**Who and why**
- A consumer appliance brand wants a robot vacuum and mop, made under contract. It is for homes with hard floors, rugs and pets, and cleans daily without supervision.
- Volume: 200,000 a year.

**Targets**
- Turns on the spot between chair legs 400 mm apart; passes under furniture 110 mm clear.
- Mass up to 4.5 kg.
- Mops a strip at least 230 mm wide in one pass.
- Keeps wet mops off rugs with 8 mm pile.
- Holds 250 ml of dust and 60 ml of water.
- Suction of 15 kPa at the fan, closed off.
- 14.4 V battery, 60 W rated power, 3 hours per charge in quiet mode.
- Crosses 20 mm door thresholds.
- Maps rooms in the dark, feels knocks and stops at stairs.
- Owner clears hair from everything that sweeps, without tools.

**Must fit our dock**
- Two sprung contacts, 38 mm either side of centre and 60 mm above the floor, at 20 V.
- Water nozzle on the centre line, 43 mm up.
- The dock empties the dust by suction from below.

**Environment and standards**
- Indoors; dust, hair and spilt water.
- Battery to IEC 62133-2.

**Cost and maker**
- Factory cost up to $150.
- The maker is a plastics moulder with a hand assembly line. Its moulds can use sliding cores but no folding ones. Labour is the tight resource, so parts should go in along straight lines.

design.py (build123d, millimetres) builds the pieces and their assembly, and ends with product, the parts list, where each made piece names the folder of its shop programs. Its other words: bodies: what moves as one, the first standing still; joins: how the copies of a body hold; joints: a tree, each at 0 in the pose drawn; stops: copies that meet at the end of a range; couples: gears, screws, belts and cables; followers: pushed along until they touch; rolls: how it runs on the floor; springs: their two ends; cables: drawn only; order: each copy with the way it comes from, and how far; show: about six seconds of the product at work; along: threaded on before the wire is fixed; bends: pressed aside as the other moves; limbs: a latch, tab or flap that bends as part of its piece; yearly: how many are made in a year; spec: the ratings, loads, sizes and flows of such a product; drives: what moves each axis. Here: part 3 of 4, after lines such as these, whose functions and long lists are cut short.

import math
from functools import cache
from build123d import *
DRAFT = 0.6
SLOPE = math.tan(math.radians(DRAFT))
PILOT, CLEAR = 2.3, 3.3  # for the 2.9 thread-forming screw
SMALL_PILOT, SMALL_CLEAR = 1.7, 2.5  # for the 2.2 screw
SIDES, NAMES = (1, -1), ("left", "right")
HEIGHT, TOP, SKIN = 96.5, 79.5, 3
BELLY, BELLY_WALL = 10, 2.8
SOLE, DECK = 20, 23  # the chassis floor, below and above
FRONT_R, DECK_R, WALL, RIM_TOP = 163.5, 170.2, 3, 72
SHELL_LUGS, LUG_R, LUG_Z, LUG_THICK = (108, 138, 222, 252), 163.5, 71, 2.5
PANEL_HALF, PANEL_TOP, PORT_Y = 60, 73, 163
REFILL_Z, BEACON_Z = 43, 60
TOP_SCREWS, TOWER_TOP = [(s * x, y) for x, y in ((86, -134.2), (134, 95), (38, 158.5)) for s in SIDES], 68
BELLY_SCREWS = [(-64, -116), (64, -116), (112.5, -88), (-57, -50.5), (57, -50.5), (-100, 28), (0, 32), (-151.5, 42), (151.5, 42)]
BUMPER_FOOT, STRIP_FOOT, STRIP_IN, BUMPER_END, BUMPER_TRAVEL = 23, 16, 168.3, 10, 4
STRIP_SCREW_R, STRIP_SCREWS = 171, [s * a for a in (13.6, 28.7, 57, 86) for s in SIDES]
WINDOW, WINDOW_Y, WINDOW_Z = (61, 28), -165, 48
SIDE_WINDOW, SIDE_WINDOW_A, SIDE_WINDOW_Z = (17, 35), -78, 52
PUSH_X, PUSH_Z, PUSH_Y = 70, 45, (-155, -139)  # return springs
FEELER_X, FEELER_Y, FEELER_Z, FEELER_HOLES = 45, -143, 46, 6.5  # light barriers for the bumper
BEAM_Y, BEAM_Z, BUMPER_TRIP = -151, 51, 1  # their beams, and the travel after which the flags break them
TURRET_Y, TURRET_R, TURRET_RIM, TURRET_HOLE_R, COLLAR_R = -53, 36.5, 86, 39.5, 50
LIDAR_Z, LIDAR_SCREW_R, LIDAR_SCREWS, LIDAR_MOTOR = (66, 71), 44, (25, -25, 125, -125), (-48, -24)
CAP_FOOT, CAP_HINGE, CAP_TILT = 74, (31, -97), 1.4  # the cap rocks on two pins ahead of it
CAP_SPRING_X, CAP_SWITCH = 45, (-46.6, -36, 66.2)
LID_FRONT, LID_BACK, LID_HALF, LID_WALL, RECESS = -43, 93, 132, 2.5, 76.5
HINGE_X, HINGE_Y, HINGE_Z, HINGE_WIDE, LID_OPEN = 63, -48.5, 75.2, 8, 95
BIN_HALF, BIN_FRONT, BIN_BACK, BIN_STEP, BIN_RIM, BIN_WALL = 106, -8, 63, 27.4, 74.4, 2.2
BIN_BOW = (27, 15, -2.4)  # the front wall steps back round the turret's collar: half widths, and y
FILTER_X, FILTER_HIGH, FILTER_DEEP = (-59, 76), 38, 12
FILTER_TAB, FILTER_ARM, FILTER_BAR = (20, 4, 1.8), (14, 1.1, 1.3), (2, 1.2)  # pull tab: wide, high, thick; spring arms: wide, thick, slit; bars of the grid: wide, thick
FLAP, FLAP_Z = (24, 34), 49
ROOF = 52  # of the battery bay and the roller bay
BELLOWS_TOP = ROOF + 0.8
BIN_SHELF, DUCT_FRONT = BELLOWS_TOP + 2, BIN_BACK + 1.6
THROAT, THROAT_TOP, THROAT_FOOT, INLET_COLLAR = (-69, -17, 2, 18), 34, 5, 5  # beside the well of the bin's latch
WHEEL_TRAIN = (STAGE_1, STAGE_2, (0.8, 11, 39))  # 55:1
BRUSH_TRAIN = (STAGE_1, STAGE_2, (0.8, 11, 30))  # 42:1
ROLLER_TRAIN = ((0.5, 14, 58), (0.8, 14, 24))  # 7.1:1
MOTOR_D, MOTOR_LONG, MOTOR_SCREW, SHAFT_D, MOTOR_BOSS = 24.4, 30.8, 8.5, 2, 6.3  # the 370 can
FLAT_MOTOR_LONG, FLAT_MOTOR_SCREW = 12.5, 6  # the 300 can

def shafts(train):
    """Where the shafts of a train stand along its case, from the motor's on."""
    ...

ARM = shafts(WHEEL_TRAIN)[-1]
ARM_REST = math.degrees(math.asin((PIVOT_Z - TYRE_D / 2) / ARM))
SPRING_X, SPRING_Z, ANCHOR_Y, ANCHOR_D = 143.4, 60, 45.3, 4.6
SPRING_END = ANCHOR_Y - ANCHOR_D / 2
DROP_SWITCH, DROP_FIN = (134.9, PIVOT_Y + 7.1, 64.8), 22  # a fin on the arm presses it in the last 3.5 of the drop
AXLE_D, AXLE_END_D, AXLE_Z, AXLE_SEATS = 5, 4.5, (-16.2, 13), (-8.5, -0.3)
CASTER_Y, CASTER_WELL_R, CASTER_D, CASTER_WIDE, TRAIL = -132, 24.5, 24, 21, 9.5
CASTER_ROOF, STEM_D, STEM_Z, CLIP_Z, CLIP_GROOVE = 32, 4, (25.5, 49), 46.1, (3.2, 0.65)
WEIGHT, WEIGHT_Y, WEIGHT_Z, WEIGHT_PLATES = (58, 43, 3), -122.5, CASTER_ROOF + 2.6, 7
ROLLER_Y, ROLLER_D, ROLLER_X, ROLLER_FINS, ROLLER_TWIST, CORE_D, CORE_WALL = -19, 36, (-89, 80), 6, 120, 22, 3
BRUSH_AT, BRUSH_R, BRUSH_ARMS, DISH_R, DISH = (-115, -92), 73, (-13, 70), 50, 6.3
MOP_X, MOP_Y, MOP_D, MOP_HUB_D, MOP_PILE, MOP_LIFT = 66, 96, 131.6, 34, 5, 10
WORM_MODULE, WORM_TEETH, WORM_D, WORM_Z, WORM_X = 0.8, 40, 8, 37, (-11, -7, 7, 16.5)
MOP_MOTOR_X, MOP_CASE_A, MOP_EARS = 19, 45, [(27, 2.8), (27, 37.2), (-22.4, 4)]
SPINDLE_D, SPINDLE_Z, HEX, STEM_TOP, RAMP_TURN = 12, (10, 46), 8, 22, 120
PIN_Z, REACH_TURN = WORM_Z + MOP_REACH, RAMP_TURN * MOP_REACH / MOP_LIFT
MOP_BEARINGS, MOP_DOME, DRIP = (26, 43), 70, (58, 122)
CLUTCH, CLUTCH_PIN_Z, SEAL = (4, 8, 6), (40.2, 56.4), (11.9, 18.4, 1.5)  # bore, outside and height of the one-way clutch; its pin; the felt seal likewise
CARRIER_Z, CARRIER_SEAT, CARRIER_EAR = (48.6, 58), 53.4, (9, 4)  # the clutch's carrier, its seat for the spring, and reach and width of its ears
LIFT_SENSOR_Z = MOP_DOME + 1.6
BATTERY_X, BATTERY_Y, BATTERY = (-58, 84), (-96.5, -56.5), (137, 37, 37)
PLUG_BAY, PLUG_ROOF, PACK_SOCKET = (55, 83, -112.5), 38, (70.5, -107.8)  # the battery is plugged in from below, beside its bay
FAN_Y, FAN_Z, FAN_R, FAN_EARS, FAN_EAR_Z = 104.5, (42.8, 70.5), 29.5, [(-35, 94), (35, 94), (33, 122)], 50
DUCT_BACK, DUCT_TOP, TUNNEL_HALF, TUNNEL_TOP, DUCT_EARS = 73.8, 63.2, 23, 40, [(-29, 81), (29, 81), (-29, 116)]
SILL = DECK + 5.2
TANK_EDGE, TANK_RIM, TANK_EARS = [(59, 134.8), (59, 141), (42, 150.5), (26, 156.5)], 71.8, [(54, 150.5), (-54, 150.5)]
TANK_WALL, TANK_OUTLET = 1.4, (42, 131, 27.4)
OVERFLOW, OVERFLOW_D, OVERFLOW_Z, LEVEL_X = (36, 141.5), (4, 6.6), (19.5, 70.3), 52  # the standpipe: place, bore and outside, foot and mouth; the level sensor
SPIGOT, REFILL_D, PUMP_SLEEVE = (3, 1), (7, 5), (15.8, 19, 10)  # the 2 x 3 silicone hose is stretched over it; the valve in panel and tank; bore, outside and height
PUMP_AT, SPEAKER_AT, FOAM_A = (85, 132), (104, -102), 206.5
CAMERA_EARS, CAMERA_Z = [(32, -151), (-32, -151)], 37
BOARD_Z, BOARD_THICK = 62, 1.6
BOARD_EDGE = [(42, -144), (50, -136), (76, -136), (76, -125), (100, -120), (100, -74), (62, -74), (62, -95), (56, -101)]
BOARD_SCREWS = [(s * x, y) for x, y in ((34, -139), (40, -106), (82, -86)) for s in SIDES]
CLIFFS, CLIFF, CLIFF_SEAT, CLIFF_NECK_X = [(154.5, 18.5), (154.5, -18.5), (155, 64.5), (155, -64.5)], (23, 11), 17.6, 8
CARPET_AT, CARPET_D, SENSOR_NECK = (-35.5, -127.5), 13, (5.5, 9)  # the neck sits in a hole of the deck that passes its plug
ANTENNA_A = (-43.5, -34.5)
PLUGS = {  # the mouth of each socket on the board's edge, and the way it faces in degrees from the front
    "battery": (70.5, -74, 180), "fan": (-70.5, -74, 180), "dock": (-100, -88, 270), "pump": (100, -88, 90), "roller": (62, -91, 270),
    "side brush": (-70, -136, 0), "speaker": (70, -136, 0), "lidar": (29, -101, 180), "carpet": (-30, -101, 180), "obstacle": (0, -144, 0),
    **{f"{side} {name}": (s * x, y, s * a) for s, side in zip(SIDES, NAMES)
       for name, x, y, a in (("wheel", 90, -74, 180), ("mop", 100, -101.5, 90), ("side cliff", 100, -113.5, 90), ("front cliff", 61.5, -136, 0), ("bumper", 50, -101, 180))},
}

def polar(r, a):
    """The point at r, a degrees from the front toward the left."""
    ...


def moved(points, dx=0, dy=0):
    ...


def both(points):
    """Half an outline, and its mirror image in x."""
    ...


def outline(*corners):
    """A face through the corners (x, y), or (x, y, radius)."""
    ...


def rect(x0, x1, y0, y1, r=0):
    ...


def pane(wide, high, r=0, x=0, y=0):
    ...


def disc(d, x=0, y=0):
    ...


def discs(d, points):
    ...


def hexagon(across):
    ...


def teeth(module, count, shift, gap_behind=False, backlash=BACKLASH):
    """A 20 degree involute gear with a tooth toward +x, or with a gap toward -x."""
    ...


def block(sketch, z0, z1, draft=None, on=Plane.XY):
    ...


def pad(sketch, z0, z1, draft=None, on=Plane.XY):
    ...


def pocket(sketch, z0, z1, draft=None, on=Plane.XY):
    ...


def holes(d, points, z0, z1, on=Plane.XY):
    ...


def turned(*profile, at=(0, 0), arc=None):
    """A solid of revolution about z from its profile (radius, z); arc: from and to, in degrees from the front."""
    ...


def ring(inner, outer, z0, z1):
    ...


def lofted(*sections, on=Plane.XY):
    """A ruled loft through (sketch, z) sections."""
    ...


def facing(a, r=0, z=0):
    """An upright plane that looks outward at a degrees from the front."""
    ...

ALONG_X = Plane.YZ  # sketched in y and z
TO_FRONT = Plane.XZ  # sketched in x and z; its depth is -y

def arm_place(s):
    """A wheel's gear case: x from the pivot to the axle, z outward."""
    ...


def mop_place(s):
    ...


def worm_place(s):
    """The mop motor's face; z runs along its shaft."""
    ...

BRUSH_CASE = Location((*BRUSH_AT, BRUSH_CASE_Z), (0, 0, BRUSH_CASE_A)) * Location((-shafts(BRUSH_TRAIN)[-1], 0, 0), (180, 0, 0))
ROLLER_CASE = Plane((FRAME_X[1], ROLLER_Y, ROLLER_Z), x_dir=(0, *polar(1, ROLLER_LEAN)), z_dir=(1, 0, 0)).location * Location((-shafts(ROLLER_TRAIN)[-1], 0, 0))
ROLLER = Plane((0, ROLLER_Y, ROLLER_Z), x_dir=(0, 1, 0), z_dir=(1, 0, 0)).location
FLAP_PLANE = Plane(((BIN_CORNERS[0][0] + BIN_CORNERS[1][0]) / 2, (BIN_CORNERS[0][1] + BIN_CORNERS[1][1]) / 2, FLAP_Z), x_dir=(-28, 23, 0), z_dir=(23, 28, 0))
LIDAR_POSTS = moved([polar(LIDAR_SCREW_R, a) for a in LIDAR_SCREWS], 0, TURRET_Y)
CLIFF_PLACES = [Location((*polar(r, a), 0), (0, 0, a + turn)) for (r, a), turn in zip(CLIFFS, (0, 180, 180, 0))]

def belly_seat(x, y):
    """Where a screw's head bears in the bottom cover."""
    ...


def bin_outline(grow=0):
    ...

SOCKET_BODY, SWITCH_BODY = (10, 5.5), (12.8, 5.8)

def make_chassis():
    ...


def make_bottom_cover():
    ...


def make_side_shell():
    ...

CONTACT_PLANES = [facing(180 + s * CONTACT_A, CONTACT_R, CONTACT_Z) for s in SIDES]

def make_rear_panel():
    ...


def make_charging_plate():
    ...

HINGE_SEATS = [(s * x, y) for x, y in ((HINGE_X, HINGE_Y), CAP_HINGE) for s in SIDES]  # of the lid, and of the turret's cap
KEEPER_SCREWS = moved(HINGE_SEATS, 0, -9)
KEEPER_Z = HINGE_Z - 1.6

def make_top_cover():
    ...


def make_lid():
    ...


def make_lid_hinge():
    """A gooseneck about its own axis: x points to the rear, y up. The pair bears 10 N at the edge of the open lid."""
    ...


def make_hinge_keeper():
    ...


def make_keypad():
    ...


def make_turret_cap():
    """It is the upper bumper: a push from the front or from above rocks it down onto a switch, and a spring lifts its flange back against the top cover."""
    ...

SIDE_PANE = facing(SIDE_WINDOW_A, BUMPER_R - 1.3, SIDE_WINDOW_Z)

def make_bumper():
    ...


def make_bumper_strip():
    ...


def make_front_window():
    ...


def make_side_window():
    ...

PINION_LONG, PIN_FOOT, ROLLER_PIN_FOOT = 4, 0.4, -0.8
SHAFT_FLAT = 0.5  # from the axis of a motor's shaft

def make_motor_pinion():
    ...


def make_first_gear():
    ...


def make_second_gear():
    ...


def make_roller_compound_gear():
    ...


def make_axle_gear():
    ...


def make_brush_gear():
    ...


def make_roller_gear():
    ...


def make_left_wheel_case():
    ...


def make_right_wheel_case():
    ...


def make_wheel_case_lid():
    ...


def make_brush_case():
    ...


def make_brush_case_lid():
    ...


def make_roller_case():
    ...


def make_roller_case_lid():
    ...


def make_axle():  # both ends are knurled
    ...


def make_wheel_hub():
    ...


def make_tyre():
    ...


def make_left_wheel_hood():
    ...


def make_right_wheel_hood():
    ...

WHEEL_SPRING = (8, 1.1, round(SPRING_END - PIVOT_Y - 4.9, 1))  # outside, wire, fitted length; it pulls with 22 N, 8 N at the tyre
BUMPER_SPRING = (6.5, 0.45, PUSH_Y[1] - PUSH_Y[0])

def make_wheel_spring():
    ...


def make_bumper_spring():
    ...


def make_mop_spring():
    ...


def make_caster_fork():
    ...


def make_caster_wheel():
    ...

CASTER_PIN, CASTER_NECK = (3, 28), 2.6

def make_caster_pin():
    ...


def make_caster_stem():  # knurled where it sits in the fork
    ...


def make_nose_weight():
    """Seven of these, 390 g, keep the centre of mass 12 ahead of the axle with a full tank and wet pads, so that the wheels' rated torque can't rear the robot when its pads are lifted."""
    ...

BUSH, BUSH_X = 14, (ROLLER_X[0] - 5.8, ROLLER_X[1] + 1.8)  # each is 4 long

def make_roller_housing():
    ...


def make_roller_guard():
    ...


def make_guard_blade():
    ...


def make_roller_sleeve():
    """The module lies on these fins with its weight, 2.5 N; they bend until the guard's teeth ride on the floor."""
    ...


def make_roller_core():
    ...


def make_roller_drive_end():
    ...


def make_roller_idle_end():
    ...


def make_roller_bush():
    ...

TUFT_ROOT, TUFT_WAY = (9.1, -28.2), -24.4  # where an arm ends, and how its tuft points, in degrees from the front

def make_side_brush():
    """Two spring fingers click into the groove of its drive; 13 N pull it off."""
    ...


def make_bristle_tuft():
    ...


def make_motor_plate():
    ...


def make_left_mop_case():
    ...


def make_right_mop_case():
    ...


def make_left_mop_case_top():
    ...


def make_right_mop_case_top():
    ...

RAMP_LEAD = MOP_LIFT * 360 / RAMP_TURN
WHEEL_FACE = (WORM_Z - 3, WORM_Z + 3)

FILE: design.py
def mop_wheel(s):
    """A worm wheel with two ramps inside: one way its walls drive the spindle's pin, the other way the ramps lift it."""
    low, high = MOP_BEARINGS
    with BuildPart() as wheel:
        pad(teeth(WORM_MODULE, WORM_TEETH, 0, gap_behind=True, backlash=0.3).rotate(Axis.Z, -90), *WHEEL_FACE, 0)  # straight teeth, with backlash for the worm's 5.7 degree lead
        pocket(disc(26), WHEEL_FACE[1], WHEEL_FACE[0] + 2)
        add(turned((0, low), (7.495, low), (7.545, low + 5), (8.8, low + 5), (8.9, WHEEL_FACE[0]), (11, WHEEL_FACE[0]), (10.9, high), (10.045, high), (9.98, high + 6.6), (0, high + 6.6)))
        pocket(disc(17.4), high + 6.6, WHEEL_FACE[0])
        for start in (0, 180):
            section = lambda a: Wire.make_polygon([(r * math.cos(math.radians(start + s * a)), r * math.sin(math.radians(start + s * a)), z)
                                                   for r, z in ((5.6, WHEEL_FACE[0] - 0.5), (9.3, WHEEL_FACE[0] - 0.5), (9.3, PIN_Z - 1.95 + RAMP_LEAD * a / 360), (5.6, PIN_Z - 1.95 + RAMP_LEAD * a / 360))])
            add(Solid.make_loft([section(a) for a in range(-33, RAMP_TURN + 21, 17)]))
            face = [polar(r, 90 - REACH_TURN - math.degrees(math.asin(1.55 / r))) for r in (5.6, 9.3)]
            back = [polar(r, RAMP_TURN - 90 + math.degrees(math.asin(1.55 / r))) for r in (9.3, 5.6)]
            wall = outline(*face, *back)
            pad((wall if s > 0 else wall.mirror(Plane.XZ)).rotate(Axis.Z, start), WHEEL_FACE[0], high + 6.4, 0.2)
        pocket(disc(SPINDLE_D + 0.5), low, WHEEL_FACE[0])
        pocket(disc(SPINDLE_D + 0.7), high + 7, WHEEL_FACE[0])
    return wheel.part


def make_left_mop_wheel():
    return mop_wheel(-1)


def make_right_mop_wheel():
    return mop_wheel(1)


WORM_LEAD, WORM_DEPTH = math.pi * WORM_MODULE, 2.25 * WORM_MODULE
WORM_GROOVE = WORM_LEAD / 2 - 2.5 * WORM_MODULE * math.tan(math.radians(20)) + 0.07  # its width at the root
WORM_BORE_DEEP, WORM_JOURNAL, WORM_SCREW_Z = 9, 3, 7.2  # a set screw bears on the flat of the motor's shaft
WORM_ALONG = [MOP_MOTOR_X - x for x in reversed(WORM_X)]  # hub's end, thread from and to, journal's end
WORM_BEARING, WORM_COLLAR = WORM_ALONG[2] + 0.6, 4.2  # the ball bearing at its tip takes the thrust of mopping


def make_worm():
    """It runs in PTFE grease, at 57%: the rated 0.2 N m asks 7.4 W of the motor, and mopping, with 0.07 N m, 2.6 W."""
    z0, z1, z2, z3 = WORM_ALONG
    tip = WORM_D / 2 + WORM_MODULE
    root = tip - WORM_DEPTH
    with BuildPart() as worm:
        add(turned((0, z0), (root - 0.4, z0), (root - 0.1, z0 + 0.3), (root - 0.1, z1), (tip, z1), (tip, z2), (WORM_COLLAR / 2, z2), (WORM_COLLAR / 2, WORM_BEARING), (WORM_JOURNAL / 2, WORM_BEARING), (WORM_JOURNAL / 2, z3), (0, z3)))
        flank, w = (WORM_DEPTH + 0.1) * math.tan(math.radians(20)), WORM_GROOVE / 2
        groove = outline((root, -w), (tip + 0.1, -w - flank), (tip + 0.1, w + flank), (root, w)).moved(Plane.XZ.location)
        turn = Solid.sweep(groove, Wire([Edge.make_helix(WORM_LEAD, WORM_LEAD, WORM_D / 2)]), is_frenet=True)
        for k in range(-4, 4):
            add(turn.translate((0, 0, MOP_MOTOR_X + (k + 0.5) * WORM_LEAD)), mode=Mode.SUBTRACT)
        add(turned((0, z0), (SHAFT_D / 2, z0), (SHAFT_D / 2, z0 + WORM_BORE_DEEP - 0.6), (0, z0 + WORM_BORE_DEEP)), mode=Mode.SUBTRACT)
        holes(2, [(0, WORM_SCREW_Z)], -tip, tip, ALONG_X)
    return worm.part


def spindle_hollow():
    r, floor = CLUTCH[0] / 2 - 0.04, STEM_TOP + 7.4
    return turned((0, floor), (r - 0.12, floor), (r, CLUTCH_PIN_Z[0]), (r, SPINDLE_Z[1]), (0, SPINDLE_Z[1]))


def make_mop_spindle():
    (z0, z1), r, seat = SPINDLE_Z, SPINDLE_D / 2, STEM_TOP + 2.4
    with BuildPart() as spindle:
        add(turned((0, z0), (r - 0.4, z0), (r, z0 + 0.4), (r, z1 - 0.4), (r - 0.4, z1), (0, z1)))
        add(spindle_hollow(), mode=Mode.SUBTRACT)
        pocket(hexagon(HEX + 0.35), z0, seat)
        holes(6.05, [(0, 0)], seat, seat + 3)
        holes(2.95, [(0, PIN_Z)], -r - 1, r + 1, ALONG_X)
    return spindle.part


def clutch_pin_profile():
    (z0, z1), r = CLUTCH_PIN_Z, CLUTCH[0] / 2
    return [(0, z0), (r - 0.3, z0), (r, z0 + 0.3), (r, z1 - 0.8), (r - 1.2, z1), (0, z1)]

def make_clutch_pin():  # knurled where it sits in the spindle; the carrier presses on its tip
    with BuildPart() as pin:
        add(turned(*clutch_pin_profile()))
    return pin.part


def make_clutch_carrier():
    """It slides with the spindle but can't turn. Its clutch runs free while the pad mops, and holds the spindle when the wheel runs backward, so that the ramps lift it."""
    (z0, z1), (reach, wide), seat, bore = CARRIER_Z, CARRIER_EAR, CARRIER_SEAT, CLUTCH[1] / 2 - 0.04
    with BuildPart() as carrier:
        add(turned((bore + 0.4, z0), (5.7, z0), (5.7, seat - 2), (7.1, seat - 2), (7.1, seat), (5.7, seat), (5.6, z1, 0.6), (0, z1),
                   (0, CLUTCH_PIN_Z[1]), (2.6, CLUTCH_PIN_Z[1]), (2.6, z0 + CLUTCH[2]), (bore, z0 + CLUTCH[2]), (bore, z0 + 0.4)))
        pad(pane(wide, 2 * reach, 0.6) - disc(12), seat - 2, seat)
    return carrier.part


def make_spindle_seal():
    with BuildPart() as seal:
        pad(disc(SEAL[1]) - disc(SEAL[0]), 0, SEAL[2])
    return seal.part


def make_mop_disc():
    z, hub = MOP_PILE + 1, MOP_HUB_D / 2
    with BuildPart() as plate:
        add(turned((0, 2.5), (hub - 0.1, 2.5, 1), (hub, z), (61, z), (61, z + 2.5), (hub - 2.3, z + 2.5), (hub - 2.4, 4.8), (0, 4.8)))
        pad([disc(2 * r + 1.3) - disc(2 * r - 1.3) for r in (21, 33.5)], z + 2.5, z + 3.7)  # the ring that gathers the water
        with PolarLocations(0, 6):
            pad(rect(34, 44, -0.7, 0.7), z + 2.5, z + 3.4)
        holes(3, [polar(27, 45 * k) for k in range(8)], z, z + 2.5)
        pad(hexagon(HEX + 0.2), 4.8, STEM_TOP)
        pocket(disc(3), 2.5, STEM_TOP - 10)
        holes(PILOT, [(0, 0)], STEM_TOP - 8.5, STEM_TOP)
    return plate.part


BACKING = (124, MOP_HUB_D + 1, 1)


def make_mop_backing():
    with BuildPart() as backing:
        pad(disc(BACKING[0]) - disc(BACKING[1]), 0, BACKING[2])
    return backing.part


def make_mop_pile():
    """Chenille: a woven ground, rings of tufts and a fringe."""
    ground, edge = MOP_PILE - 1.4, MOP_D / 2
    fringe = [polar(r, 5 * (k + f)) for k in range(72) for r, f in ((edge - 3.6, -0.3), (edge - 0.1 - 1.1 * (k % 3 == 1), -0.18), (edge - 0.1 - 1.1 * (k % 3 == 1), 0.18), (edge - 3.6, 0.3))]
    rings = [20.3 + 5.5 * k for k in range(8)]
    tufts = [polar(r, 360 * (k + r) / n) for r in rings for n in [int(2 * math.pi * r / 5.6)] for k in range(n)]
    with BuildPart() as pile:
        pad(outline(*fringe) - disc(MOP_HUB_D + 0.6), ground, MOP_PILE)
        add([Solid.make_cone(1.5, 2.5, ground, Plane((x, y, 0))) for x, y in tufts], clean=False)
    return pile.part


# ======== Dust, air and water


def bin_body(inset=0, top=BIN_RIM):
    """The bin as a solid, deep behind and shallow above the roller."""
    step = block(rect(-120, 120, -30, BIN_STEP + inset - 0.3), BIN_SHELF + inset, 0, -DRAFT)
    return block(bin_outline(-inset), top, DECK + inset) - step


def flap_opening():
    x, y, z = FLAP_PLANE.origin
    return block(pane(13.6, FLAP[1] - 6.4, 2, x - 1.4, z), -y + 9, -y - 9, -DRAFT, TO_FRONT)


def filter_stop(back):
    """A rib in the bin's floor and one under its top; the duct's gasket presses the filter against them"""
    return rect(FILTER_X[0] + 4, FILTER_X[1] - 4, BIN_BACK - FILTER_DEEP - 1.5, BIN_BACK - FILTER_DEEP + back)


def make_bin():
    x0, x1, y0, y1 = THROAT
    with BuildPart() as body:
        add(bin_body() - bin_body(BIN_WALL))
        pad([rect(x - 1.3, x + 1.3, BIN_BACK - FILTER_DEEP + 0.4, BIN_BACK - 1.6) for x in (FILTER_X[0] - 0.9, FILTER_X[1] + 0.9)], DECK + 1, DECK + BIN_WALL + FILTER_HIGH)  # jambs of the filter
        pocket(rect(FILTER_X[0] - 0.52, FILTER_X[1] + 0.52, BIN_BACK - FILTER_DEEP - 1, BIN_BACK + 2), BIN_RIM, DECK + BIN_WALL)
        pad(filter_stop(-0.42), DECK + 1, DECK + BIN_WALL + 2.5)
        shelf = BIN_SHELF + BIN_WALL  # the inlet; its collar keeps the dirt on the shelf. It has no flap, as the dock empties the bin through it
        pad(rect(x0 - 0.8, x1 + 0.8, y0 - 0.8, y1 + 0.8, 4.8), shelf, shelf + INLET_COLLAR)
        pocket(rect(x0 + 1, x1 - 1, y0 + 1, y1 - 1, 3), shelf + INLET_COLLAR, BIN_SHELF)
        add(flap_opening(), mode=Mode.SUBTRACT)
        pocket(rect(-LATCH_HALF - 4.8, LATCH_HALF + 4.8, BIN_FRONT - 1, BIN_BOW[2] + 3), BIN_RIM, LATCH_FLOOR - BIN_WALL)
    return body.part


LATCH_FLOOR, LATCH_HALF, LATCH_CATCH = 64.5, 10, RECESS - 2.55


def make_bin_top():
    top, w = BIN_RIM + BIN_WALL, BIN_WALL
    notch = lambda g: outline(*both([(LATCH_HALF + 2.4 + g, BIN_BOW[2] + 0.1 if g else BIN_BOW[2] - 2), (LATCH_HALF + 2 + g, 15 + g, 3)]))
    grip = lambda g: outline(*both([(15 + g, 35 - g, 4), (21 + g, 50 + g, 3)]))
    with BuildPart() as cover:
        pad(bin_outline(), BIN_RIM, top)
        pad(notch(w), BIN_RIM, LATCH_FLOOR - w)
        pad(grip(w), BIN_RIM, 66 - w, 12)
        pad((bin_outline(-w - 0.15) - bin_outline(-w - 1.5)) - rect(-80, 80, -50, 80), BIN_RIM, BIN_RIM - 1.5)  # tongues that locate it for welding
        pocket(notch(0), top, LATCH_FLOOR)
        pocket(grip(0.3), top, 66, 12)
        middle, half, back = sum(FILTER_X) / 2, FILTER_TAB[0] / 2 + 3, BIN_BACK - FILTER_DEEP - 0.5
        lintel = rect(FILTER_X[0] - 0.1, FILTER_X[1] + 0.1, BIN_BACK - 2.3, BIN_BACK - 0.1) + rect(middle - half - 2, middle + half + 2, back, BIN_BACK - 1)
        pad(lintel - rect(middle - half, middle + half, back - 1, BIN_BACK), BIN_RIM, DECK + w + FILTER_HIGH)  # lintel of the filter, with a bay for the finger that hooks its tab
        pad(filter_stop(0.05), BIN_RIM, DECK + w + FILTER_HIGH - 2)
    return cover.part


def make_bin_latch():
    """A springy finger plate; its barb catches under the top cover."""
    y, z, catch = BIN_BOW[2], LATCH_FLOOR, LATCH_CATCH
    with BuildPart() as latch:
        blade = outline((y + 0.4, z, 1.5), (y + 12, z), (y + 12, z + 1.2), (y + 1.55, z + 1.2, 0.4), (y + 1.55, catch + 1), (y + 0.4, catch + 1),
                        (y + 0.4, catch), (y - 1.2, catch), (y - 1.2, catch - 0.5), (y + 0.4, catch - 3))
        grip = outline((y + 0.3, catch + 0.2), (y + 4, catch + 0.8), (y + 4, catch + 2.2), (y + 0.3, catch + 1.7))
        for s in SIDES:
            pad(blade, 0, s * 5, on=ALONG_X)
            pad(grip, 0, s * LATCH_HALF, on=ALONG_X)
    return latch.part


FILTER_OPENING = (FILTER_X[1] - FILTER_X[0] - 7.2, FILTER_HIGH - 5.4)


def make_filter_frame():
    """A spring arm at each end clicks behind the bin's jamb; their beads are ramped both ways, and 10 N on the tab tip the filter out."""
    half, top, deep = (FILTER_X[1] - FILTER_X[0]) / 2 - 0.2, FILTER_HIGH / 2 - 0.25, FILTER_DEEP
    (wide, high), (arm, t, slit), (bar, bar_thick), (tab, tab_high, root) = FILTER_OPENING, FILTER_ARM, FILTER_BAR, FILTER_TAB
    with BuildPart() as frame:
        pad(pane(2 * half, 2 * top, 1.5), 0, -deep, -DRAFT)
        pocket(pane(wide, high), -deep, -bar_thick)
        pocket(pane(wide - 0.3, high - 0.3) - [pane(wide, bar / 2), *[pane(bar, high, 0, s * wide / 6) for s in SIDES]], 0, -bar_thick)  # the grid that bears the paper
        pad(rect(-tab / 2, tab / 2, top - 1, top + tab_high, 0.9), 0, -root)
        pocket(outline((top, -root), (top - 0.15, -deep), (top + 1, -deep), (top + 1, -root)), -tab / 2, tab / 2, 0, ALONG_X)
        for s in SIDES:
            flip = lambda *points: outline(*[(s * x, y) for x, y in points])
            inner = half + 0.1 - t
            pocket(rect(*sorted((s * (inner - slit), s * (half + 1))), -arm / 2 - slit, arm / 2 + slit) - rect(*sorted((s * inner, s * (half + 2))), -arm / 2, arm / 2), -deep, -root)
            pad(flip((inner, -deep), (inner + 0.4, -deep + 1.1), (half + 0.1, -deep + 1.1), (half + 0.94, -deep + 0.25), (half + 0.95, -deep), (half, -deep - 2.5), (inner + 0.05, -deep - 2.5)), -arm / 2, arm / 2, 0, TO_FRONT)
    return frame.part


FILTER_GASKET = (FILTER_X[1] - FILTER_X[0] - 0.6, FILTER_HIGH - 0.6, 3, 3)  # wide, high, rim, thick; the duct squeezes it to 2


def foam_frame(wide, high, rim, thick):
    with BuildPart() as gasket:
        pad(pane(wide, high, 1.5) - pane(wide - 2 * rim, high - 2 * rim, 1), 0, thick)
    return gasket.part


def make_filter_gasket():
    return foam_frame(*FILTER_GASKET)


def make_filter_paper():
    (wide, high), pleats = [size - 0.3 for size in FILTER_OPENING], 36
    fold = [(-wide / 2 + wide * k / (2 * pleats), -FILTER_BAR[1] - 8.5 * (k % 2)) for k in range(2 * pleats + 1)]
    with BuildPart() as paper:
        pad(outline(*fold, *moved(fold[::-1], 0, -1.4)), -high / 2, high / 2, 0, TO_FRONT)
    return paper.part


FLAP_MAGNET, FLAP_CATCH = (4, 1.5), (0, -FLAP[1] / 2 - 0.5)  # a pair holds the flap shut to 8 kPa, far above the 2 kPa of cleaning; the dock's suction opens it


def make_flap_seal():
    """A rubber frame inside the bin's wall, with a tongue that hinges the flap."""
    with BuildPart() as seal:
        pad(pane(*FLAP, 2) - pane(FLAP[0] - 6, FLAP[1] - 6, 2), 0, -1.5)
        pad(pane(12, 8, 0, 0, FLAP[1] / 2 - 4), -1.5, -2.3)
        pad(disc(6.8, *FLAP_CATCH), 0, -1.5)
        holes(FLAP_MAGNET[0] - 0.2, [FLAP_CATCH], 0, -1.5)
    return seal.part


def make_bin_flap():
    with BuildPart() as flap:
        pad(rect(-FLAP[0] / 2 + 1.5, FLAP[0] / 2 - 1.5, -FLAP[1] / 2 + 1.5, FLAP[1] / 2 - 3.2, 1.5), -1.5, -3.5)
        pocket(pane(12.4, 8, 0, 0, FLAP[1] / 2 - 4.1), -1.5, -2.3)
        pad(disc(7.4, *FLAP_CATCH), -1.5, -3.5)
        holes(FLAP_MAGNET[0] + 0.06, [FLAP_CATCH], -1.5, -3.5)
    return flap.part


def bellows_folds(wall):
    x0, x1, y0, y1 = THROAT
    folds = ((THROAT_TOP - 2.5, -0.25), (36, -0.25), (39.2, 3), (42.4, 0), (45.6, 3), (ROOF - WALL - 0.3, 0), (BELLOWS_TOP, 0))
    return [(rect(x0 - wall - d, x1 + wall + d, y0 - wall - d, y1 + wall + d, 0.6 + wall + d), z) for z, d in folds]  # the cuff is stretched over the throat


def make_bellows():
    x0, x1, y0, y1 = THROAT
    with BuildPart() as bellows:
        add(lofted(*bellows_folds(1.2)))
        pad(rect(x0 - 4, x1 + 4, y0 - 4, y1 + 4, 4), ROOF, BELLOWS_TOP)
        add(lofted(*bellows_folds(0)), mode=Mode.SUBTRACT)
    return bellows.part


INLET_GASKET = (THROAT[1] - THROAT[0] + 7, THROAT[3] - THROAT[2] + 7, 3, 3)  # wide, deep, rim, thick; the latched bin squeezes it to 2


def make_inlet_gasket():
    return foam_frame(*INLET_GASKET)


def duct_outline(inset=0):
    front = DUCT_FRONT - 2 * inset
    return rect(FILTER_X[0] - 0.5 + inset, FILTER_X[1] + 0.5 - inset, front, DUCT_BACK - inset)


def make_duct():
    tunnel = lambda g: outline((-TUNNEL_HALF + g, DUCT_BACK - 4), (TUNNEL_HALF - g, DUCT_BACK - 4), (TUNNEL_HALF - g, FAN_Y + TUNNEL_HALF - g, 20 - g), (-TUNNEL_HALF + g, FAN_Y + TUNNEL_HALF - g, 20 - g))
    with BuildPart() as duct:
        pad(duct_outline(), DECK, DUCT_TOP)
        y = DUCT_FRONT + SLOPE * (DUCT_TOP - DECK)
        pad(outline((y, DUCT_TOP), (y + 1.4, DUCT_TOP + 3), (y + 2.6, DUCT_TOP + 3), (y + 2.7, DUCT_TOP)), FILTER_X[0] + 0.4, FILTER_X[1] - 0.4, 0, ALONG_X)  # leads the gasket in
        pad(tunnel(0), DECK, TUNNEL_TOP)
        pad([rect(*sorted((x * 0.6, x * 1.13)), y - 3.8, y + 3.8, 2) for x, y in DUCT_EARS], TUNNEL_TOP - 2, TUNNEL_TOP)
        pocket(duct_outline(2.2), DECK, DUCT_TOP - 2.4)
        pocket(tunnel(2.4), DECK, TUNNEL_TOP - 2.4)
        pocket(rect(-90, 90, BIN_BACK - 2, BIN_BACK + 3.3), DECK, SILL + 0.05)  # steps over the sill
        holes(30, [(0, FAN_Y)], TUNNEL_TOP - 2.4, TUNNEL_TOP)
        holes(CLEAR, DUCT_EARS, TUNNEL_TOP - 2, TUNNEL_TOP)
    return duct.part


GASKET = (4, 42, 30)  # squeezed to 2.8


def make_fan_gasket():
    with BuildPart() as gasket:
        pad(disc(GASKET[1]) - disc(GASKET[2]), 0, GASKET[0], 0)
    return gasket.part


FOAM = (26, 42, 6)


def make_exhaust_foam():
    with BuildPart() as foam:
        pad(pane(*FOAM[:2], 1), 0, FOAM[2], 0)
    return foam.part


def tank_outline(inset=0):
    face = outline(*both(TANK_EDGE))
    return Face(face.outer_wire().offset_2d(-inset, kind=Kind.INTERSECTION)) if inset else face


def make_tank():
    x, y, z = TANK_OUTLET
    with BuildPart() as tank:
        pad(tank_outline(), TANK_RIM, DECK)
        pad(disc(SPIGOT[0] + 0.1, x, z), -TANK_EDGE[0][1] - 1.2, -y, 1, TO_FRONT)  # spigot for the hose
        pocket(tank_outline(TANK_WALL), TANK_RIM, DECK + TANK_WALL)
        # the standpipe vents the tank, and leads what the dock fills in excess out onto the left pad. Upside down, its outlet is above the water
        (bore, outside), (foot, mouth) = OVERFLOW_D, OVERFLOW_Z
        pad(disc(outside + 1, *OVERFLOW), DECK + TANK_WALL, mouth)
        pad(disc(outside, *OVERFLOW), DECK, foot)
        for end in OVERFLOW_Z:
            pocket(disc(bore, *OVERFLOW), (foot + mouth) / 2, end, -DRAFT)
        holes(SPIGOT[1], [(x, z)], -y, -TANK_EDGE[0][1] - 3, TO_FRONT)
        holes(REFILL_D[1] - 0.4, [(0, REFILL_Z)], -TANK_EDGE[-1][1] - 1, -TANK_EDGE[-1][1] + 3, TO_FRONT)  # squeezes the valve's wall by 20%
    return tank.part


def make_tank_lid():
    with BuildPart() as lid:
        pad(tank_outline() + [pane(8, 12, 3.5, x, y - 2) for x, y in TANK_EARS], TANK_RIM, TANK_RIM + TANK_WALL)
        pad(tank_outline(TANK_WALL + 0.15) - tank_outline(TANK_WALL + 1.3), TANK_RIM, TANK_RIM - 1.5)
        holes(CLEAR, TANK_EARS, TANK_RIM, TANK_RIM + TANK_WALL)
    return lid.part


def make_pump_sleeve():  # holds the pump and damps it
    with BuildPart() as sleeve:
        add(ring(*PUMP_SLEEVE[:2], 0, PUMP_SLEEVE[2]))
    return sleeve.part


def make_main_board():
    with BuildPart() as board:
        pad(outline(*both(BOARD_EDGE)), 0, BOARD_THICK)
        holes(3.2, BOARD_SCREWS, 0, BOARD_THICK)
        holes(3, [(PLUGS["battery"][0], PLUGS["battery"][1] - 4.6)], 0, BOARD_THICK)  # the peg of the battery's Micro-Fit socket
    return board.part


# ======== Bought units, by their outsides


def motor_can(long, screw, thread):
    with BuildPart() as can:
        add(turned((1.05, -long), (MOTOR_D / 2 - 0.5, -long), (MOTOR_D / 2, -long + 0.5), (MOTOR_D / 2, 0, 0.8), (3.1, 0), (3.1, 1.6), (1.05, 1.6)))
        holes(thread, [(0, s * screw) for s in SIDES], -4.2, 0)
        pad([pane(0.4, 2, 0, s * 9) for s in SIDES], -long, -long - 2.5)  # solder tags
    return can.part


def make_motor():
    return motor_can(MOTOR_LONG, MOTOR_SCREW, 3)


def make_flat_motor():
    return motor_can(FLAT_MOTOR_LONG, FLAT_MOTOR_SCREW, 2)


def make_wheel_motor():
    with BuildPart() as motor:
        add(motor_can(MOTOR_LONG, MOTOR_SCREW, 3))
        pad(disc(22) - disc(4), -MOTOR_LONG - 0.8, -MOTOR_LONG - 1.8)  # encoder board, with its two Hall sensors
        pad([pane(3, 1.6, 0, 0, 8.2).rotate(Axis.Z, a) for a in (-135, -45)], -MOTOR_LONG - 1.8, -MOTOR_LONG - 4.5)
    return motor.part


def motor_shaft(long, out, magnet=False):
    with BuildPart() as shaft:
        pad(disc(SHAFT_D - 0.01), -long - 4.5 * magnet, out, 0)
        pocket(rect(SHAFT_FLAT, 2, -2, 2), out - 5.2, out, 0)
        if magnet:
            pad(disc(13), -long - 2.3, -long - 4.5)
    return shaft.part


def make_motor_shaft():
    return motor_shaft(MOTOR_LONG, 9.8)


def make_wheel_motor_shaft():
    return motor_shaft(MOTOR_LONG, 7, True)


def make_flat_motor_shaft():
    return motor_shaft(FLAT_MOTOR_LONG, 7)


FAN_FLOOR = 3
FAN_OUTLET = Location((0, FAN_Y, 0), (0, 0, 180))  # the outlet points along this frame's x


def make_fan_housing():
    z0, z1 = FAN_Z
    scroll = lambda g: disc(2 * (FAN_R - g), 0, FAN_Y) + rect(0, 40 + g * 2, -FAN_R + g + 0.2, -13 - g).moved(FAN_OUTLET)
    with BuildPart() as fan:
        pad(scroll(0), z0, z1 - 8, 0)
        pad(discs(7.6, FAN_EARS) + [outline(*moved([polar(3.8, a + 90), polar(3.8, a - 90)], x, y), *moved([polar(5, a - 90), polar(5, a + 90)], 0, FAN_Y))
                                    for x, y in FAN_EARS for a in [math.degrees(math.atan2(x, FAN_Y - y))]], FAN_EAR_Z, FAN_EAR_Z + 2)
        pad(disc(38, 0, FAN_Y), z1 - 8, z1, 0)  # brushless motor and its driver
        pocket(scroll(1.5), z0 + FAN_FLOOR, z1 - 9.5, 0)
        holes(26, [(0, FAN_Y)], z0, z0 + FAN_FLOOR)
        holes(3.1, [(0, FAN_Y)], z1 - 10, z1 - 1)
        holes(CLEAR, FAN_EARS, FAN_EAR_Z, FAN_EAR_Z + 2)
    return fan.part


def make_fan_impeller():
    z0, z1 = FAN_Z[0] + FAN_FLOOR, FAN_Z[1]
    with BuildPart() as impeller:
        pad(disc(46) - disc(24), z0 + 1, z0 + 2)
        with PolarLocations(0, 9):
            pad(outline((12, -0.5), (18, 3), (21, 8.5), (20.2, 8.9), (17.3, 3.7), (12, 0.5)), z0 + 2, z0 + 11.5, 0)
        pad(disc(46), z0 + 11.5, z0 + 12.7)
        pad(disc(3), z0 + 12.7, z1 - 1.2, 0)
    return impeller.part


def make_lidar_base():
    z0, z1 = LIDAR_Z
    posts = moved(LIDAR_POSTS, 0, -TURRET_Y)
    with BuildPart() as base:
        pad(disc(83) + discs(8, posts) + disc(25, *LIDAR_MOTOR), z0, z1, 0)
        pad(disc(MOTOR_D, *LIDAR_MOTOR), z0, z0 - FLAT_MOTOR_LONG, 0)  # its motor; the belt runs inside
        pad(disc(44), z0, z0 - 5, 0)  # coil and board
        holes(32.1, [(0, 0)], z0 - 2, z1)
        holes(CLEAR, posts, z0, z1)
    return base.part


def make_lidar_head():
    z0, z1 = LIDAR_Z
    with BuildPart() as head:
        add(turned((0, z0 - 1.9), (16, z0 - 1.9), (16, z1 + 0.5), (32, z1 + 0.5), (32, HEIGHT - 5.2, 2), (0, HEIGHT - 5.2)))
        holes(5.5, [(x, (TOP + TURRET_RIM) / 2) for x in (-11, 11)], 27, 33, TO_FRONT)  # laser and lens
    return head.part


def make_battery():
    long, wide, high = BATTERY
    with BuildPart() as pack:
        pad(pane(wide, high, 9.2, 0, high / 2), -long / 2, long / 2, 0, ALONG_X)
    return pack.part


def make_pump():
    with BuildPart() as pump:
        pad(disc(16), 0, 24, 0)
        pad(pane(17, 17, 4), 24, 36, 0)
        pad(discs(2.4, PUMP_PORTS), 36, 39)
    return pump.part


PUMP_PORTS = [(-4.5, 4), (-4.5, -4), (4, -4)]


def make_refill_valve():
    """A duckbill in a grommet; z points into the tank."""
    with BuildPart() as valve:
        add(turned((1.5, -1.5), (5, -1.5), (5, 0), (REFILL_D[0] / 2, 0), (REFILL_D[0] / 2, 2), (REFILL_D[1] / 2, 3), (REFILL_D[1] / 2, 8), (0.3, 11), (0, 11), (0, 10), (1.5, 7.5)))
    return valve.part


SPEAKER_HIGH = 18


def make_speaker():
    with BuildPart() as speaker:
        add(turned((0, 2), (12, 1), (12, 0), (14, 0), (14, SPEAKER_HIGH, 2), (0, SPEAKER_HIGH)))
    return speaker.part


def sensor_neck(x):
    return pane(*[size + 0.04 for size in SENSOR_NECK], 0.5, x)


def make_cliff_sensor():
    with BuildPart() as sensor:
        pad(pane(CLIFF[0] - 0.8, CLIFF[1] + 1.4, 1), CLIFF_SEAT, SOLE, 0)
        pad(pane(CLIFF[0] - 0.8, CLIFF[1] - 0.8, 1), CLIFF_SEAT, 13.4)
        pad(sensor_neck(CLIFF_NECK_X), SOLE, DECK)
        pocket([pane(6, 6, 1, s * 5.5) for s in SIDES] + [pane(1, 8, 0, s * 1.2) for s in SIDES], 13.4, 14.4)
    return sensor.part


def make_carpet_sensor():
    with BuildPart() as sensor:
        add(turned((0, 12), (5, 12), (5, 11), (CARPET_D / 2 - 0.1, 11), (CARPET_D / 2 - 0.1, CLIFF_SEAT), (8, CLIFF_SEAT), (8, SOLE), (0, SOLE)))
        pad(sensor_neck(0), SOLE, DECK)
    return sensor.part


def make_obstacle_sensor():
    y = CAMERA_EARS[0][1]
    with BuildPart() as sensor:
        pad(pane(54, 11, 1, 0, y), CAMERA_Z, WINDOW_Z + 11, 0)
        pad(pane(72, 7, 2, 0, y), CAMERA_Z, CAMERA_Z + 2)
        holes(CLEAR, CAMERA_EARS, CAMERA_Z, CAMERA_Z + 2)
        holes(7, [(x, WINDOW_Z) for x in (-20, 0, 20)], -y + 4.5, -y + 6, TO_FRONT)  # two line lasers and their camera
    return sensor.part


WALL_SENSOR = facing(SIDE_WINDOW_A, FRONT_R - 1, 0)


def make_wall_sensor():
    with BuildPart() as sensor:
        pad(rect(-6, 6, DECK, SIDE_WINDOW_Z + 14), -5, 0, 0)
        holes(6, [(0, SIDE_WINDOW_Z + d) for d in (-8, 8)], -1, 0)
    return sensor.part


def make_dock_receiver():
    with BuildPart() as receiver:
        pad(pane(20, 8), -3.6, 0, 0)
        pad(pane(30, 11, 2), 0, 1.5)
    return receiver.part


def make_lift_sensor():
    with BuildPart() as sensor:
        pad(pane(12, 9, 1), 0, 1)
        pad(pane(4, 3), 0, -1.5)
    return sensor.part


def make_bumper_sensor():
    """A forked light barrier on a foot; its slot lies flat and opens to the front."""
    beam, gap = BEAM_Y - FEELER_Y, BEAM_Z - FEELER_Z
    with BuildPart() as sensor:
        pad(rect(-6, 6, -3, 3, 1), 0, 1.6)
        pad(rect(beam - 2, -2.5, 0, 2 * gap) - rect(beam - 3, beam + 3.6, gap - 2, gap + 2), -2.5, 2.5, 0, ALONG_X)
        holes(2.1, [(-FEELER_HOLES / 2, 0)], 0, 1.6)
        holes(SMALL_CLEAR, [(FEELER_HOLES / 2, 0)], 0, 1.6)
    return sensor.part


def make_water_sensor():
    with BuildPart() as sensor:
        pad(pane(9, 40, 1), 0, 2)
    return sensor.part


def make_antenna():
    """A printed film, stuck inside the chassis's rim."""
    face = lambda z: FRONT_R - WALL - 0.2 + SLOPE * (z - DECK)
    with BuildPart() as antenna:
        add(turned(*[(face(z) - d, z) for d, z in ((0, RIM_TOP - 9), (0, RIM_TOP - 1), (0.4, RIM_TOP - 1), (0.4, RIM_TOP - 9))], arc=ANTENNA_A))
    return antenna.part


def make_battery_socket():
    """Its mouth looks down; the flange lies under the panel, and two ears spring out above it."""
    wide, deep = SOCKET_BODY
    with BuildPart() as socket:
        pad(pane(wide - 0.1, deep - 0.1), -2, 9, 0)
        pad(pane(wide + 3, deep), -1, 0)
        pad(outline(*both([(wide / 2 + 0.4, 2.05), (wide / 2 - 0.3, 6)])), -1.5, 1.5, 0, TO_FRONT)
        pocket([pane(2.5, 2.5, 0, x) for x in (-3, 0, 3)], -2, 4, 0)
    return socket.part


LEVER_HINGE, LEVER_REST, SWITCH_HOLES = (-5.4, 5.3, 2.9), 12.5, 6.5  # the switch trips when its lever is down to 4 degrees


def make_switch():
    with BuildPart() as case:
        pad(rect(-6.4, 6.4, -1.5, 5), 0, 5.8, 0)
        holes(2.1, [(s * SWITCH_HOLES / 2, 0) for s in SIDES], 0, 5.8)
        holes(1.3, [LEVER_HINGE], 1.2, 4.6)
        pad([rect(x - 0.25, x + 0.25, -5, -1.5) for x in (-5.08, 0, 5.08)], 2.3, 3.5)
    return case.part


def make_switch_lever():
    with BuildPart() as lever:
        pad(disc(1.2) + rect(0, 10.8, -0.15, 0.15), -1.6, 1.6, 0)
    return lever.part


def screw(d, long, head, high, point):
    with BuildPart() as fastener:
        tip = [(0.1 * d, -long), (d / 2, -long + 0.8 * d)] if point else [(0.38 * d, -long), (d / 2, -long + 0.12 * d)]
        add(turned((0, -long), *tip, (d / 2, 0), (head / 2, 0), (head / 2, 0.5 * high), (0.33 * head, high), (0, high)))
        pocket(pane(0.52 * head, 0.13 * head) + pane(0.13 * head, 0.52 * head), high, 0.4 * high)
    return fastener.part


@cache
def tapping(d, long):
    return screw(d, long, *{2.9: (5.5, 2.4), 2.2: (4.2, 1.83)}[d], True)


@cache
def machine_screw(d, long):
    return screw(d, long, 2 * d - 0.4 * (d == 3), 0.8 * d, False)


@cache
def dowel(d, long):
    with BuildPart() as pin:
        add(turned((0, 0), (d / 2 - 0.2, 0), (d / 2, 0.2), (d / 2, long - 0.2), (d / 2 - 0.2, long), (0, long)))
    return pin.part


@cache
def bearing(bore, outside, wide, outer):
    split = bore + 0.32 * (outside - bore)
    with BuildPart() as race:
        add(ring(split + 0.2, outside, 0, wide) if outer else ring(bore, split, 0, wide))
    return race.part


def make_clutch():
    with BuildPart() as clutch:
        add(ring(*CLUTCH[:2], 0, CLUTCH[2]))
    return clutch.part


def make_set_screw():
    with BuildPart() as fastener:
        add(turned((0, -3), (0.75, -3), (1, -2.75), (1, 0), (0, 0)))
        pocket(hexagon(0.9), 0, -1.2)
    return fastener.part


def make_magnet():
    with BuildPart() as magnet:
        pad(disc(6), 0, 3)
    return magnet.part


def make_flap_magnet():
    with BuildPart() as magnet:
        pad(disc(FLAP_MAGNET[0]), 0, FLAP_MAGNET[1])
    return magnet.part


def make_clip():
    with BuildPart() as clip:
        pad(disc(7) - disc(3.2) - outline((0, -1.35), (4, -1.9), (4, 1.9), (0, 1.35)), 0, 0.6)
    return clip.part


# ======== Assembly


def at(x=0, y=0, z=0, turn=0):
    return Location((x, y, z), (0, 0, turn))


def from_below(x, y, z):
    return Location((x, y, z), (180, 0, 0))


def along_y(x, y, z):
    return Location((x, y, z), (-90, 0, 0))


ARMS = [arm_place(s) for s in SIDES]
MOPS = [mop_place(s) for s in SIDES]
WORMS = [worm_place(s) for s in SIDES]
MOP_MOTORS = [place * at(turn=90) for place in WORMS]
TRAINS = [(place, shafts(train)) for place, train in ((ARMS[0], WHEEL_TRAIN), (ARMS[1], WHEEL_TRAIN), (BRUSH_CASE, BRUSH_TRAIN))]
DROP_SWITCHES = [Plane((s * DROP_SWITCH[0] + LEVER_HINGE[2], *DROP_SWITCH[1:]), x_dir=(0, 0, -1), z_dir=(-1, 0, 0)).location for s in SIDES]
SWITCHES = [*DROP_SWITCHES, Plane((CAP_SWITCH[0], CAP_SWITCH[1] + LEVER_HINGE[2], CAP_SWITCH[2]), x_dir=(1, 0, 0), z_dir=(0, -1, 0)).location]
LEVEL_SENSOR = Location((LEVEL_X, TANK_EDGE[0][1] + SLOPE * (TANK_RIM - 50), 50), (90 + DRAFT, 0, 0))
FLAP_INSIDE = FLAP_PLANE.location * Location((0, 0, -BIN_WALL - 0.3), (DRAFT, 0, 0))
FILTER = Plane((sum(FILTER_X) / 2, BIN_BACK - 0.2, DECK + BIN_WALL + FILTER_HIGH / 2), x_dir=(-1, 0, 0), z_dir=(0, 1, 0)).location * Location((0, 0, 0), (DRAFT, 0, 0))
HINGES = [Plane((s * HINGE_X, HINGE_Y, HINGE_Z), x_dir=(0, 1, 0), z_dir=(1, 0, 0)).location for s in SIDES]

if __name__ == "__main__":
    axle, axle_gear, hub, tyre, case_lid = make_axle(), make_axle_gear(), make_wheel_hub(), make_tyre(), make_wheel_case_lid()
    first_gear, second_gear, pinion = make_first_gear(), make_second_gear(), make_motor_pinion()
    wheel_motor, wheel_shaft, motor, shaft = make_wheel_motor(), make_wheel_motor_shaft(), make_motor(), make_motor_shaft()
    switch, lever, wheel_spring, bumper_spring, mop_spring = make_switch(), make_switch_lever(), make_wheel_spring(), make_bumper_spring(), make_mop_spring()
    worm, spindle, mop_disc, backing, pile = make_worm(), make_mop_spindle(), make_mop_disc(), make_mop_backing(), make_mop_pile()
    seal, magnet, lift_sensor, bush, tuft = make_spindle_seal(), make_magnet(), make_lift_sensor(), make_roller_bush(), make_bristle_tuft()
    clutch_pin, clutch, carrier, set_screw = make_clutch_pin(), make_clutch(), make_clutch_carrier(), make_set_screw()
    flap_magnet, bumper_sensor, weight = make_flap_magnet(), make_bumper_sensor(), make_nose_weight()
    hinge, keeper, plate, motor_plate, cliff_sensor = make_lid_hinge(), make_hinge_keeper(), make_charging_plate(), make_motor_plate(), make_cliff_sensor()
    assembly = Compound(children=[
        Location() * make_chassis(),  # Chassis-1
        Location() * make_bottom_cover(),  # Bottom cover-1
        Location() * make_side_shell(),  # Side shell-1
        Location() * make_rear_panel(),  # Rear panel-1
        *[plane.location * plate for plane in CONTACT_PLANES],  # Charging plate
        along_y(0, PORT_Y, BEACON_Z) * make_dock_receiver(),  # Dock receiver-1
        Location((0, PORT_Y, REFILL_Z), (90, 0, 0)) * make_refill_valve(),  # Refill valve-1
        Location() * make_top_cover(),  # Top cover-1
        Location() * make_keypad(),  # Keypad-1
        Location() * make_lid(),  # Lid-1
        *[place * hinge for place in HINGES],  # Lid hinge
        *[at(x, y, KEEPER_Z) * keeper for x, y in HINGE_SEATS],  # Hinge keeper
        at(0, TURRET_Y) * make_turret_cap(),  # Turret cap-1
        at(0, TURRET_Y) * make_lidar_base(),  # Lidar base-1
        at(0, TURRET_Y) * make_lidar_head(),  # Lidar head-1
        Location() * make_bumper(),  # Bumper-1
        Location() * make_bumper_strip(),  # Bumper strip-1
        Location((0, WINDOW_Y, WINDOW_Z), (90, 0, 0)) * make_front_window(),  # Front window-1
        SIDE_PANE.location * make_side_window(),  # Side window-1

        *[along_y(s * PUSH_X, PUSH_Y[0], PUSH_Z) * bumper_spring for s in SIDES],  # Bumper spring
        at(CAP_SPRING_X, TURRET_Y, CAP_FOOT - BUMPER_SPRING[2]) * bumper_spring,  # Bumper spring-3
        *[at(s * FEELER_X, FEELER_Y, FEELER_Z) * bumper_sensor for s in SIDES],  # Bumper sensor
        *[place * switch for place in SWITCHES],  # Switch
        *[place * at(*LEVER_HINGE, LEVER_REST) * lever for place in SWITCHES],  # Switch lever
        ARMS[0] * make_left_wheel_case(),  # Left wheel case-1
        ARMS[1] * make_right_wheel_case(),  # Right wheel case-1
        *[arm * case_lid for arm in ARMS],  # Wheel case lid
        *[arm * wheel_motor for arm in ARMS],  # Wheel motor
        *[arm * wheel_shaft for arm in ARMS],  # Wheel motor shaft
        *[place * at(z=2) * pinion for place, _ in TRAINS],  # Motor pinion
        *[place * at(xs[1]) * first_gear for place, xs in TRAINS],  # First gear
        *[place * at(xs[2]) * second_gear for place, xs in TRAINS],  # Second gear
        *[place * at(x, 0, PIN_FOOT) * dowel(2, 14) for place, xs in TRAINS for x in xs[1:3]],  # Gear pin
        *[arm * at(ARM) * axle_gear for arm in ARMS],  # Axle gear
        *[arm * at(ARM) * axle for arm in ARMS],  # Axle
        *[arm * at(ARM, 0, z) * bearing(5, 11, 5, True) for arm in ARMS for z in AXLE_SEATS],  # Axle bearing outer
        *[arm * at(ARM, 0, z) * bearing(5, 11, 5, False) for arm in ARMS for z in AXLE_SEATS],  # Axle bearing inner
        *[arm * at(ARM, turn=s * ARM_REST) * hub for s, arm in zip(SIDES, ARMS)],  # Wheel hub
        *[arm * at(ARM, turn=s * ARM_REST) * tyre for s, arm in zip(SIDES, ARMS)],  # Tyre
        Location() * make_left_wheel_hood(),  # Left wheel hood-1
        Location() * make_right_wheel_hood(),  # Right wheel hood-1
        *[along_y(s * SPRING_X, SPRING_END - WHEEL_SPRING[2], SPRING_Z) * wheel_spring for s in SIDES],  # Wheel spring
        at(0, CASTER_Y) * make_caster_fork(),  # Caster fork-1
        at(0, CASTER_Y) * make_caster_stem(),  # Caster stem-1
        at(0, CASTER_Y, CLIP_Z) * make_clip(),  # Caster clip-1
        Location((0, CASTER_Y + TRAIL, CASTER_D / 2), (0, 90, 0)) * make_caster_wheel(),  # Caster wheel-1
        Location((-CASTER_PIN[1] / 2, CASTER_Y + TRAIL, CASTER_D / 2), (0, 90, 0)) * make_caster_pin(),  # Caster pin-1
        *[at(0, WEIGHT_Y, WEIGHT_Z + k * WEIGHT[2]) * weight for k in range(WEIGHT_PLATES)],  # Nose weight
        Location() * make_roller_housing(),  # Roller housing-1
        Location() * make_roller_guard(),  # Roller guard-1
        Location() * make_guard_blade(),  # Guard blade-1
        ROLLER * make_roller_sleeve(),  # Roller sleeve-1
        ROLLER * make_roller_core(),  # Roller core-1
        ROLLER * at(z=ROLLER_X[1]) * make_roller_drive_end(),  # Roller drive end-1
        ROLLER * from_below(0, 0, ROLLER_X[0]) * make_roller_idle_end(),  # Roller idle end-1
        *[ROLLER * at(z=x) * bush for x in BUSH_X],  # Roller bush
        ROLLER_CASE * make_roller_case(),  # Roller case-1
        ROLLER_CASE * make_roller_case_lid(),  # Roller case lid-1
        *[place * motor for place in (*MOP_MOTORS, ROLLER_CASE)],  # Motor
        *[place * shaft for place in (*WORMS, ROLLER_CASE)],  # Motor shaft
        ROLLER_CASE * at(z=5.8) * pinion,  # Motor pinion-4
        ROLLER_CASE * at(shafts(ROLLER_TRAIN)[1]) * make_roller_compound_gear(),  # Roller compound gear-1
        ROLLER_CASE * at(shafts(ROLLER_TRAIN)[1], 0, ROLLER_PIN_FOOT) * dowel(2, 12),  # Roller gear pin-1
        ROLLER_CASE * at(shafts(ROLLER_TRAIN)[2]) * make_roller_gear(),  # Roller gear-1
        Location() * make_bellows(),  # Bellows-1
        at(sum(THROAT[:2]) / 2, sum(THROAT[2:]) / 2, BELLOWS_TOP) * make_inlet_gasket(),  # Inlet gasket-1
        BRUSH_CASE * make_brush_case(),  # Brush case-1
        BRUSH_CASE * make_brush_case_lid(),  # Brush case lid-1
        BRUSH_CASE * make_flat_motor(),  # Brush motor-1
        BRUSH_CASE * make_flat_motor_shaft(),  # Brush motor shaft-1
        BRUSH_CASE * at(shafts(BRUSH_TRAIN)[3]) * make_brush_gear(),  # Brush gear-1
        at(*BRUSH_AT) * make_side_brush(),  # Side brush-1
        *[at(*BRUSH_AT, 0, a) * at(*TUFT_ROOT, 0, TUFT_WAY) * tuft for a in BRUSH_ARMS],  # Bristle tuft
        MOPS[0] * make_left_mop_case(),  # Left mop case-1
        MOPS[1] * make_right_mop_case(),  # Right mop case-1
        MOPS[0] * make_left_mop_case_top(),  # Left mop case top-1
        MOPS[1] * make_right_mop_case_top(),  # Right mop case top-1
        MOPS[0] * make_left_mop_wheel(),  # Left mop wheel-1
        MOPS[1] * make_right_mop_wheel(),  # Right mop wheel-1
        *[place * worm for place in WORMS],  # Worm
        *[place * Location((SHAFT_FLAT + 3, 0, WORM_SCREW_Z), (0, 90, 0)) * set_screw for place in WORMS],  # Worm screw
        *[place * at(z=WORM_BEARING) * bearing(3, 7, 3, True) for place in WORMS],  # Worm bearing outer
        *[place * at(z=WORM_BEARING) * bearing(3, 7, 3, False) for place in WORMS],  # Worm bearing inner
        *[place * motor_plate for place in WORMS],  # Motor plate
        *[mop * at(z=MOP_BEARINGS[0]) * bearing(15, 24, 5, True) for mop in MOPS],  # Lower mop bearing outer
        *[mop * at(z=MOP_BEARINGS[0]) * bearing(15, 24, 5, False) for mop in MOPS],  # Lower mop bearing inner
        *[mop * at(z=MOP_BEARINGS[1]) * bearing(20, 32, 7, True) for mop in MOPS],  # Upper mop bearing outer
        *[mop * at(z=MOP_BEARINGS[1]) * bearing(20, 32, 7, False) for mop in MOPS],  # Upper mop bearing inner
        *[mop * at(z=DECK + 1.2) * seal for mop in MOPS],  # Spindle seal
        *[mop * spindle for mop in MOPS],  # Mop spindle
        *[mop * Location((-8, 0, PIN_Z), (0, 90, 0)) * dowel(3, 16) for mop in MOPS],  # Lift pin
        *[mop * at(z=STEM_TOP + 2.4) * magnet for mop in MOPS],  # Magnet
        *[mop * clutch_pin for mop in MOPS],  # Clutch pin
        *[mop * at(z=CARRIER_Z[0]) * clutch for mop in MOPS],  # Clutch
        *[mop * carrier for mop in MOPS],  # Clutch carrier
        *[mop * at(z=CARRIER_SEAT) * mop_spring for mop in MOPS],  # Mop spring
        *[mop * at(z=LIFT_SENSOR_Z) * lift_sensor for mop in MOPS],  # Lift sensor
        *[mop * mop_disc for mop in MOPS],  # Mop disc
        *[mop * at(z=MOP_PILE) * backing for mop in MOPS],  # Mop backing
        *[mop * pile for mop in MOPS],  # Mop pile
        Location() * make_bin(),  # Bin-1
        Location() * make_bin_top(),  # Bin top-1
        Location() * make_bin_latch(),  # Bin latch-1
        FILTER * make_filter_frame(),  # Filter frame-1
        FILTER * make_filter_paper(),  # Filter paper-1
        FILTER * make_filter_gasket(),  # Filter gasket-1
        FLAP_INSIDE * make_flap_seal(),  # Flap seal-1
        FLAP_INSIDE * make_bin_flap(),  # Bin flap-1
        *[FLAP_INSIDE * at(*FLAP_CATCH, z) * flap_magnet for z in (-1.5, -3.5)],  # Flap magnet
        Location() * make_duct(),  # Duct-1
        at(0, FAN_Y, TUNNEL_TOP) * make_fan_gasket(),  # Fan gasket-1
        Location() * make_fan_housing(),  # Fan housing-1
        at(0, FAN_Y) * make_fan_impeller(),  # Fan impeller-1
        facing(FOAM_A, 161, DECK + FOAM[1] / 2).location * make_exhaust_foam(),  # Exhaust foam-1
        Location() * make_tank(),  # Tank-1
        Location() * make_tank_lid(),  # Tank lid-1
        LEVEL_SENSOR * make_water_sensor(),  # Water sensor-1
        at(*PUMP_AT, DECK) * make_pump(),  # Pump-1
        at(*PUMP_AT, DECK) * make_pump_sleeve(),  # Pump sleeve-1
        at(sum(BATTERY_X) / 2, sum(BATTERY_Y) / 2, BELLY + BELLY_WALL) * make_battery(),  # Battery-1
        at(z=BOARD_Z) * make_main_board(),  # Main board-1
        at(*PACK_SOCKET, PLUG_ROOF) * make_battery_socket(),  # Battery socket-1
        Location() * make_antenna(),  # Antenna-1
        at(*SPEAKER_AT, DECK) * make_speaker(),  # Speaker-1
        *[place * cliff_sensor for place in CLIFF_PLACES],  # Cliff sensor
        at(*CARPET_AT) * make_carpet_sensor(),  # Carpet sensor-1
        Location() * make_obstacle_sensor(),  # Obstacle sensor-1
        WALL_SENSOR.location * make_wall_sensor(),  # Wall sensor-1
        *[from_below(x, y, belly_seat(x, y)) * tapping(2.9, 8) for x, y in BELLY_SCREWS],  # Bottom screw
        *[from_below(x, y, TOWER_TOP - 2) * tapping(2.9, 9.5) for x, y in TOP_SCREWS],  # Top screw
        *[from_below(*polar(STRIP_SCREW_R, a), STRIP_FOOT + 2) * tapping(2.2, 9.5) for a in STRIP_SCREWS],  # Strip screw
        *[from_below(x, y, KEEPER_Z - 3) * tapping(2.2, 6.5) for x, y in KEEPER_SCREWS],  # Keeper screw
        *[at(*polar(LUG_R, a), LUG_Z + LUG_THICK) * tapping(2.9, 9.5) for a in SHELL_LUGS],  # Shell screw
        *[at(x, y, LIDAR_Z[1]) * tapping(2.9, 13) for x, y in LIDAR_POSTS],  # Lidar screw
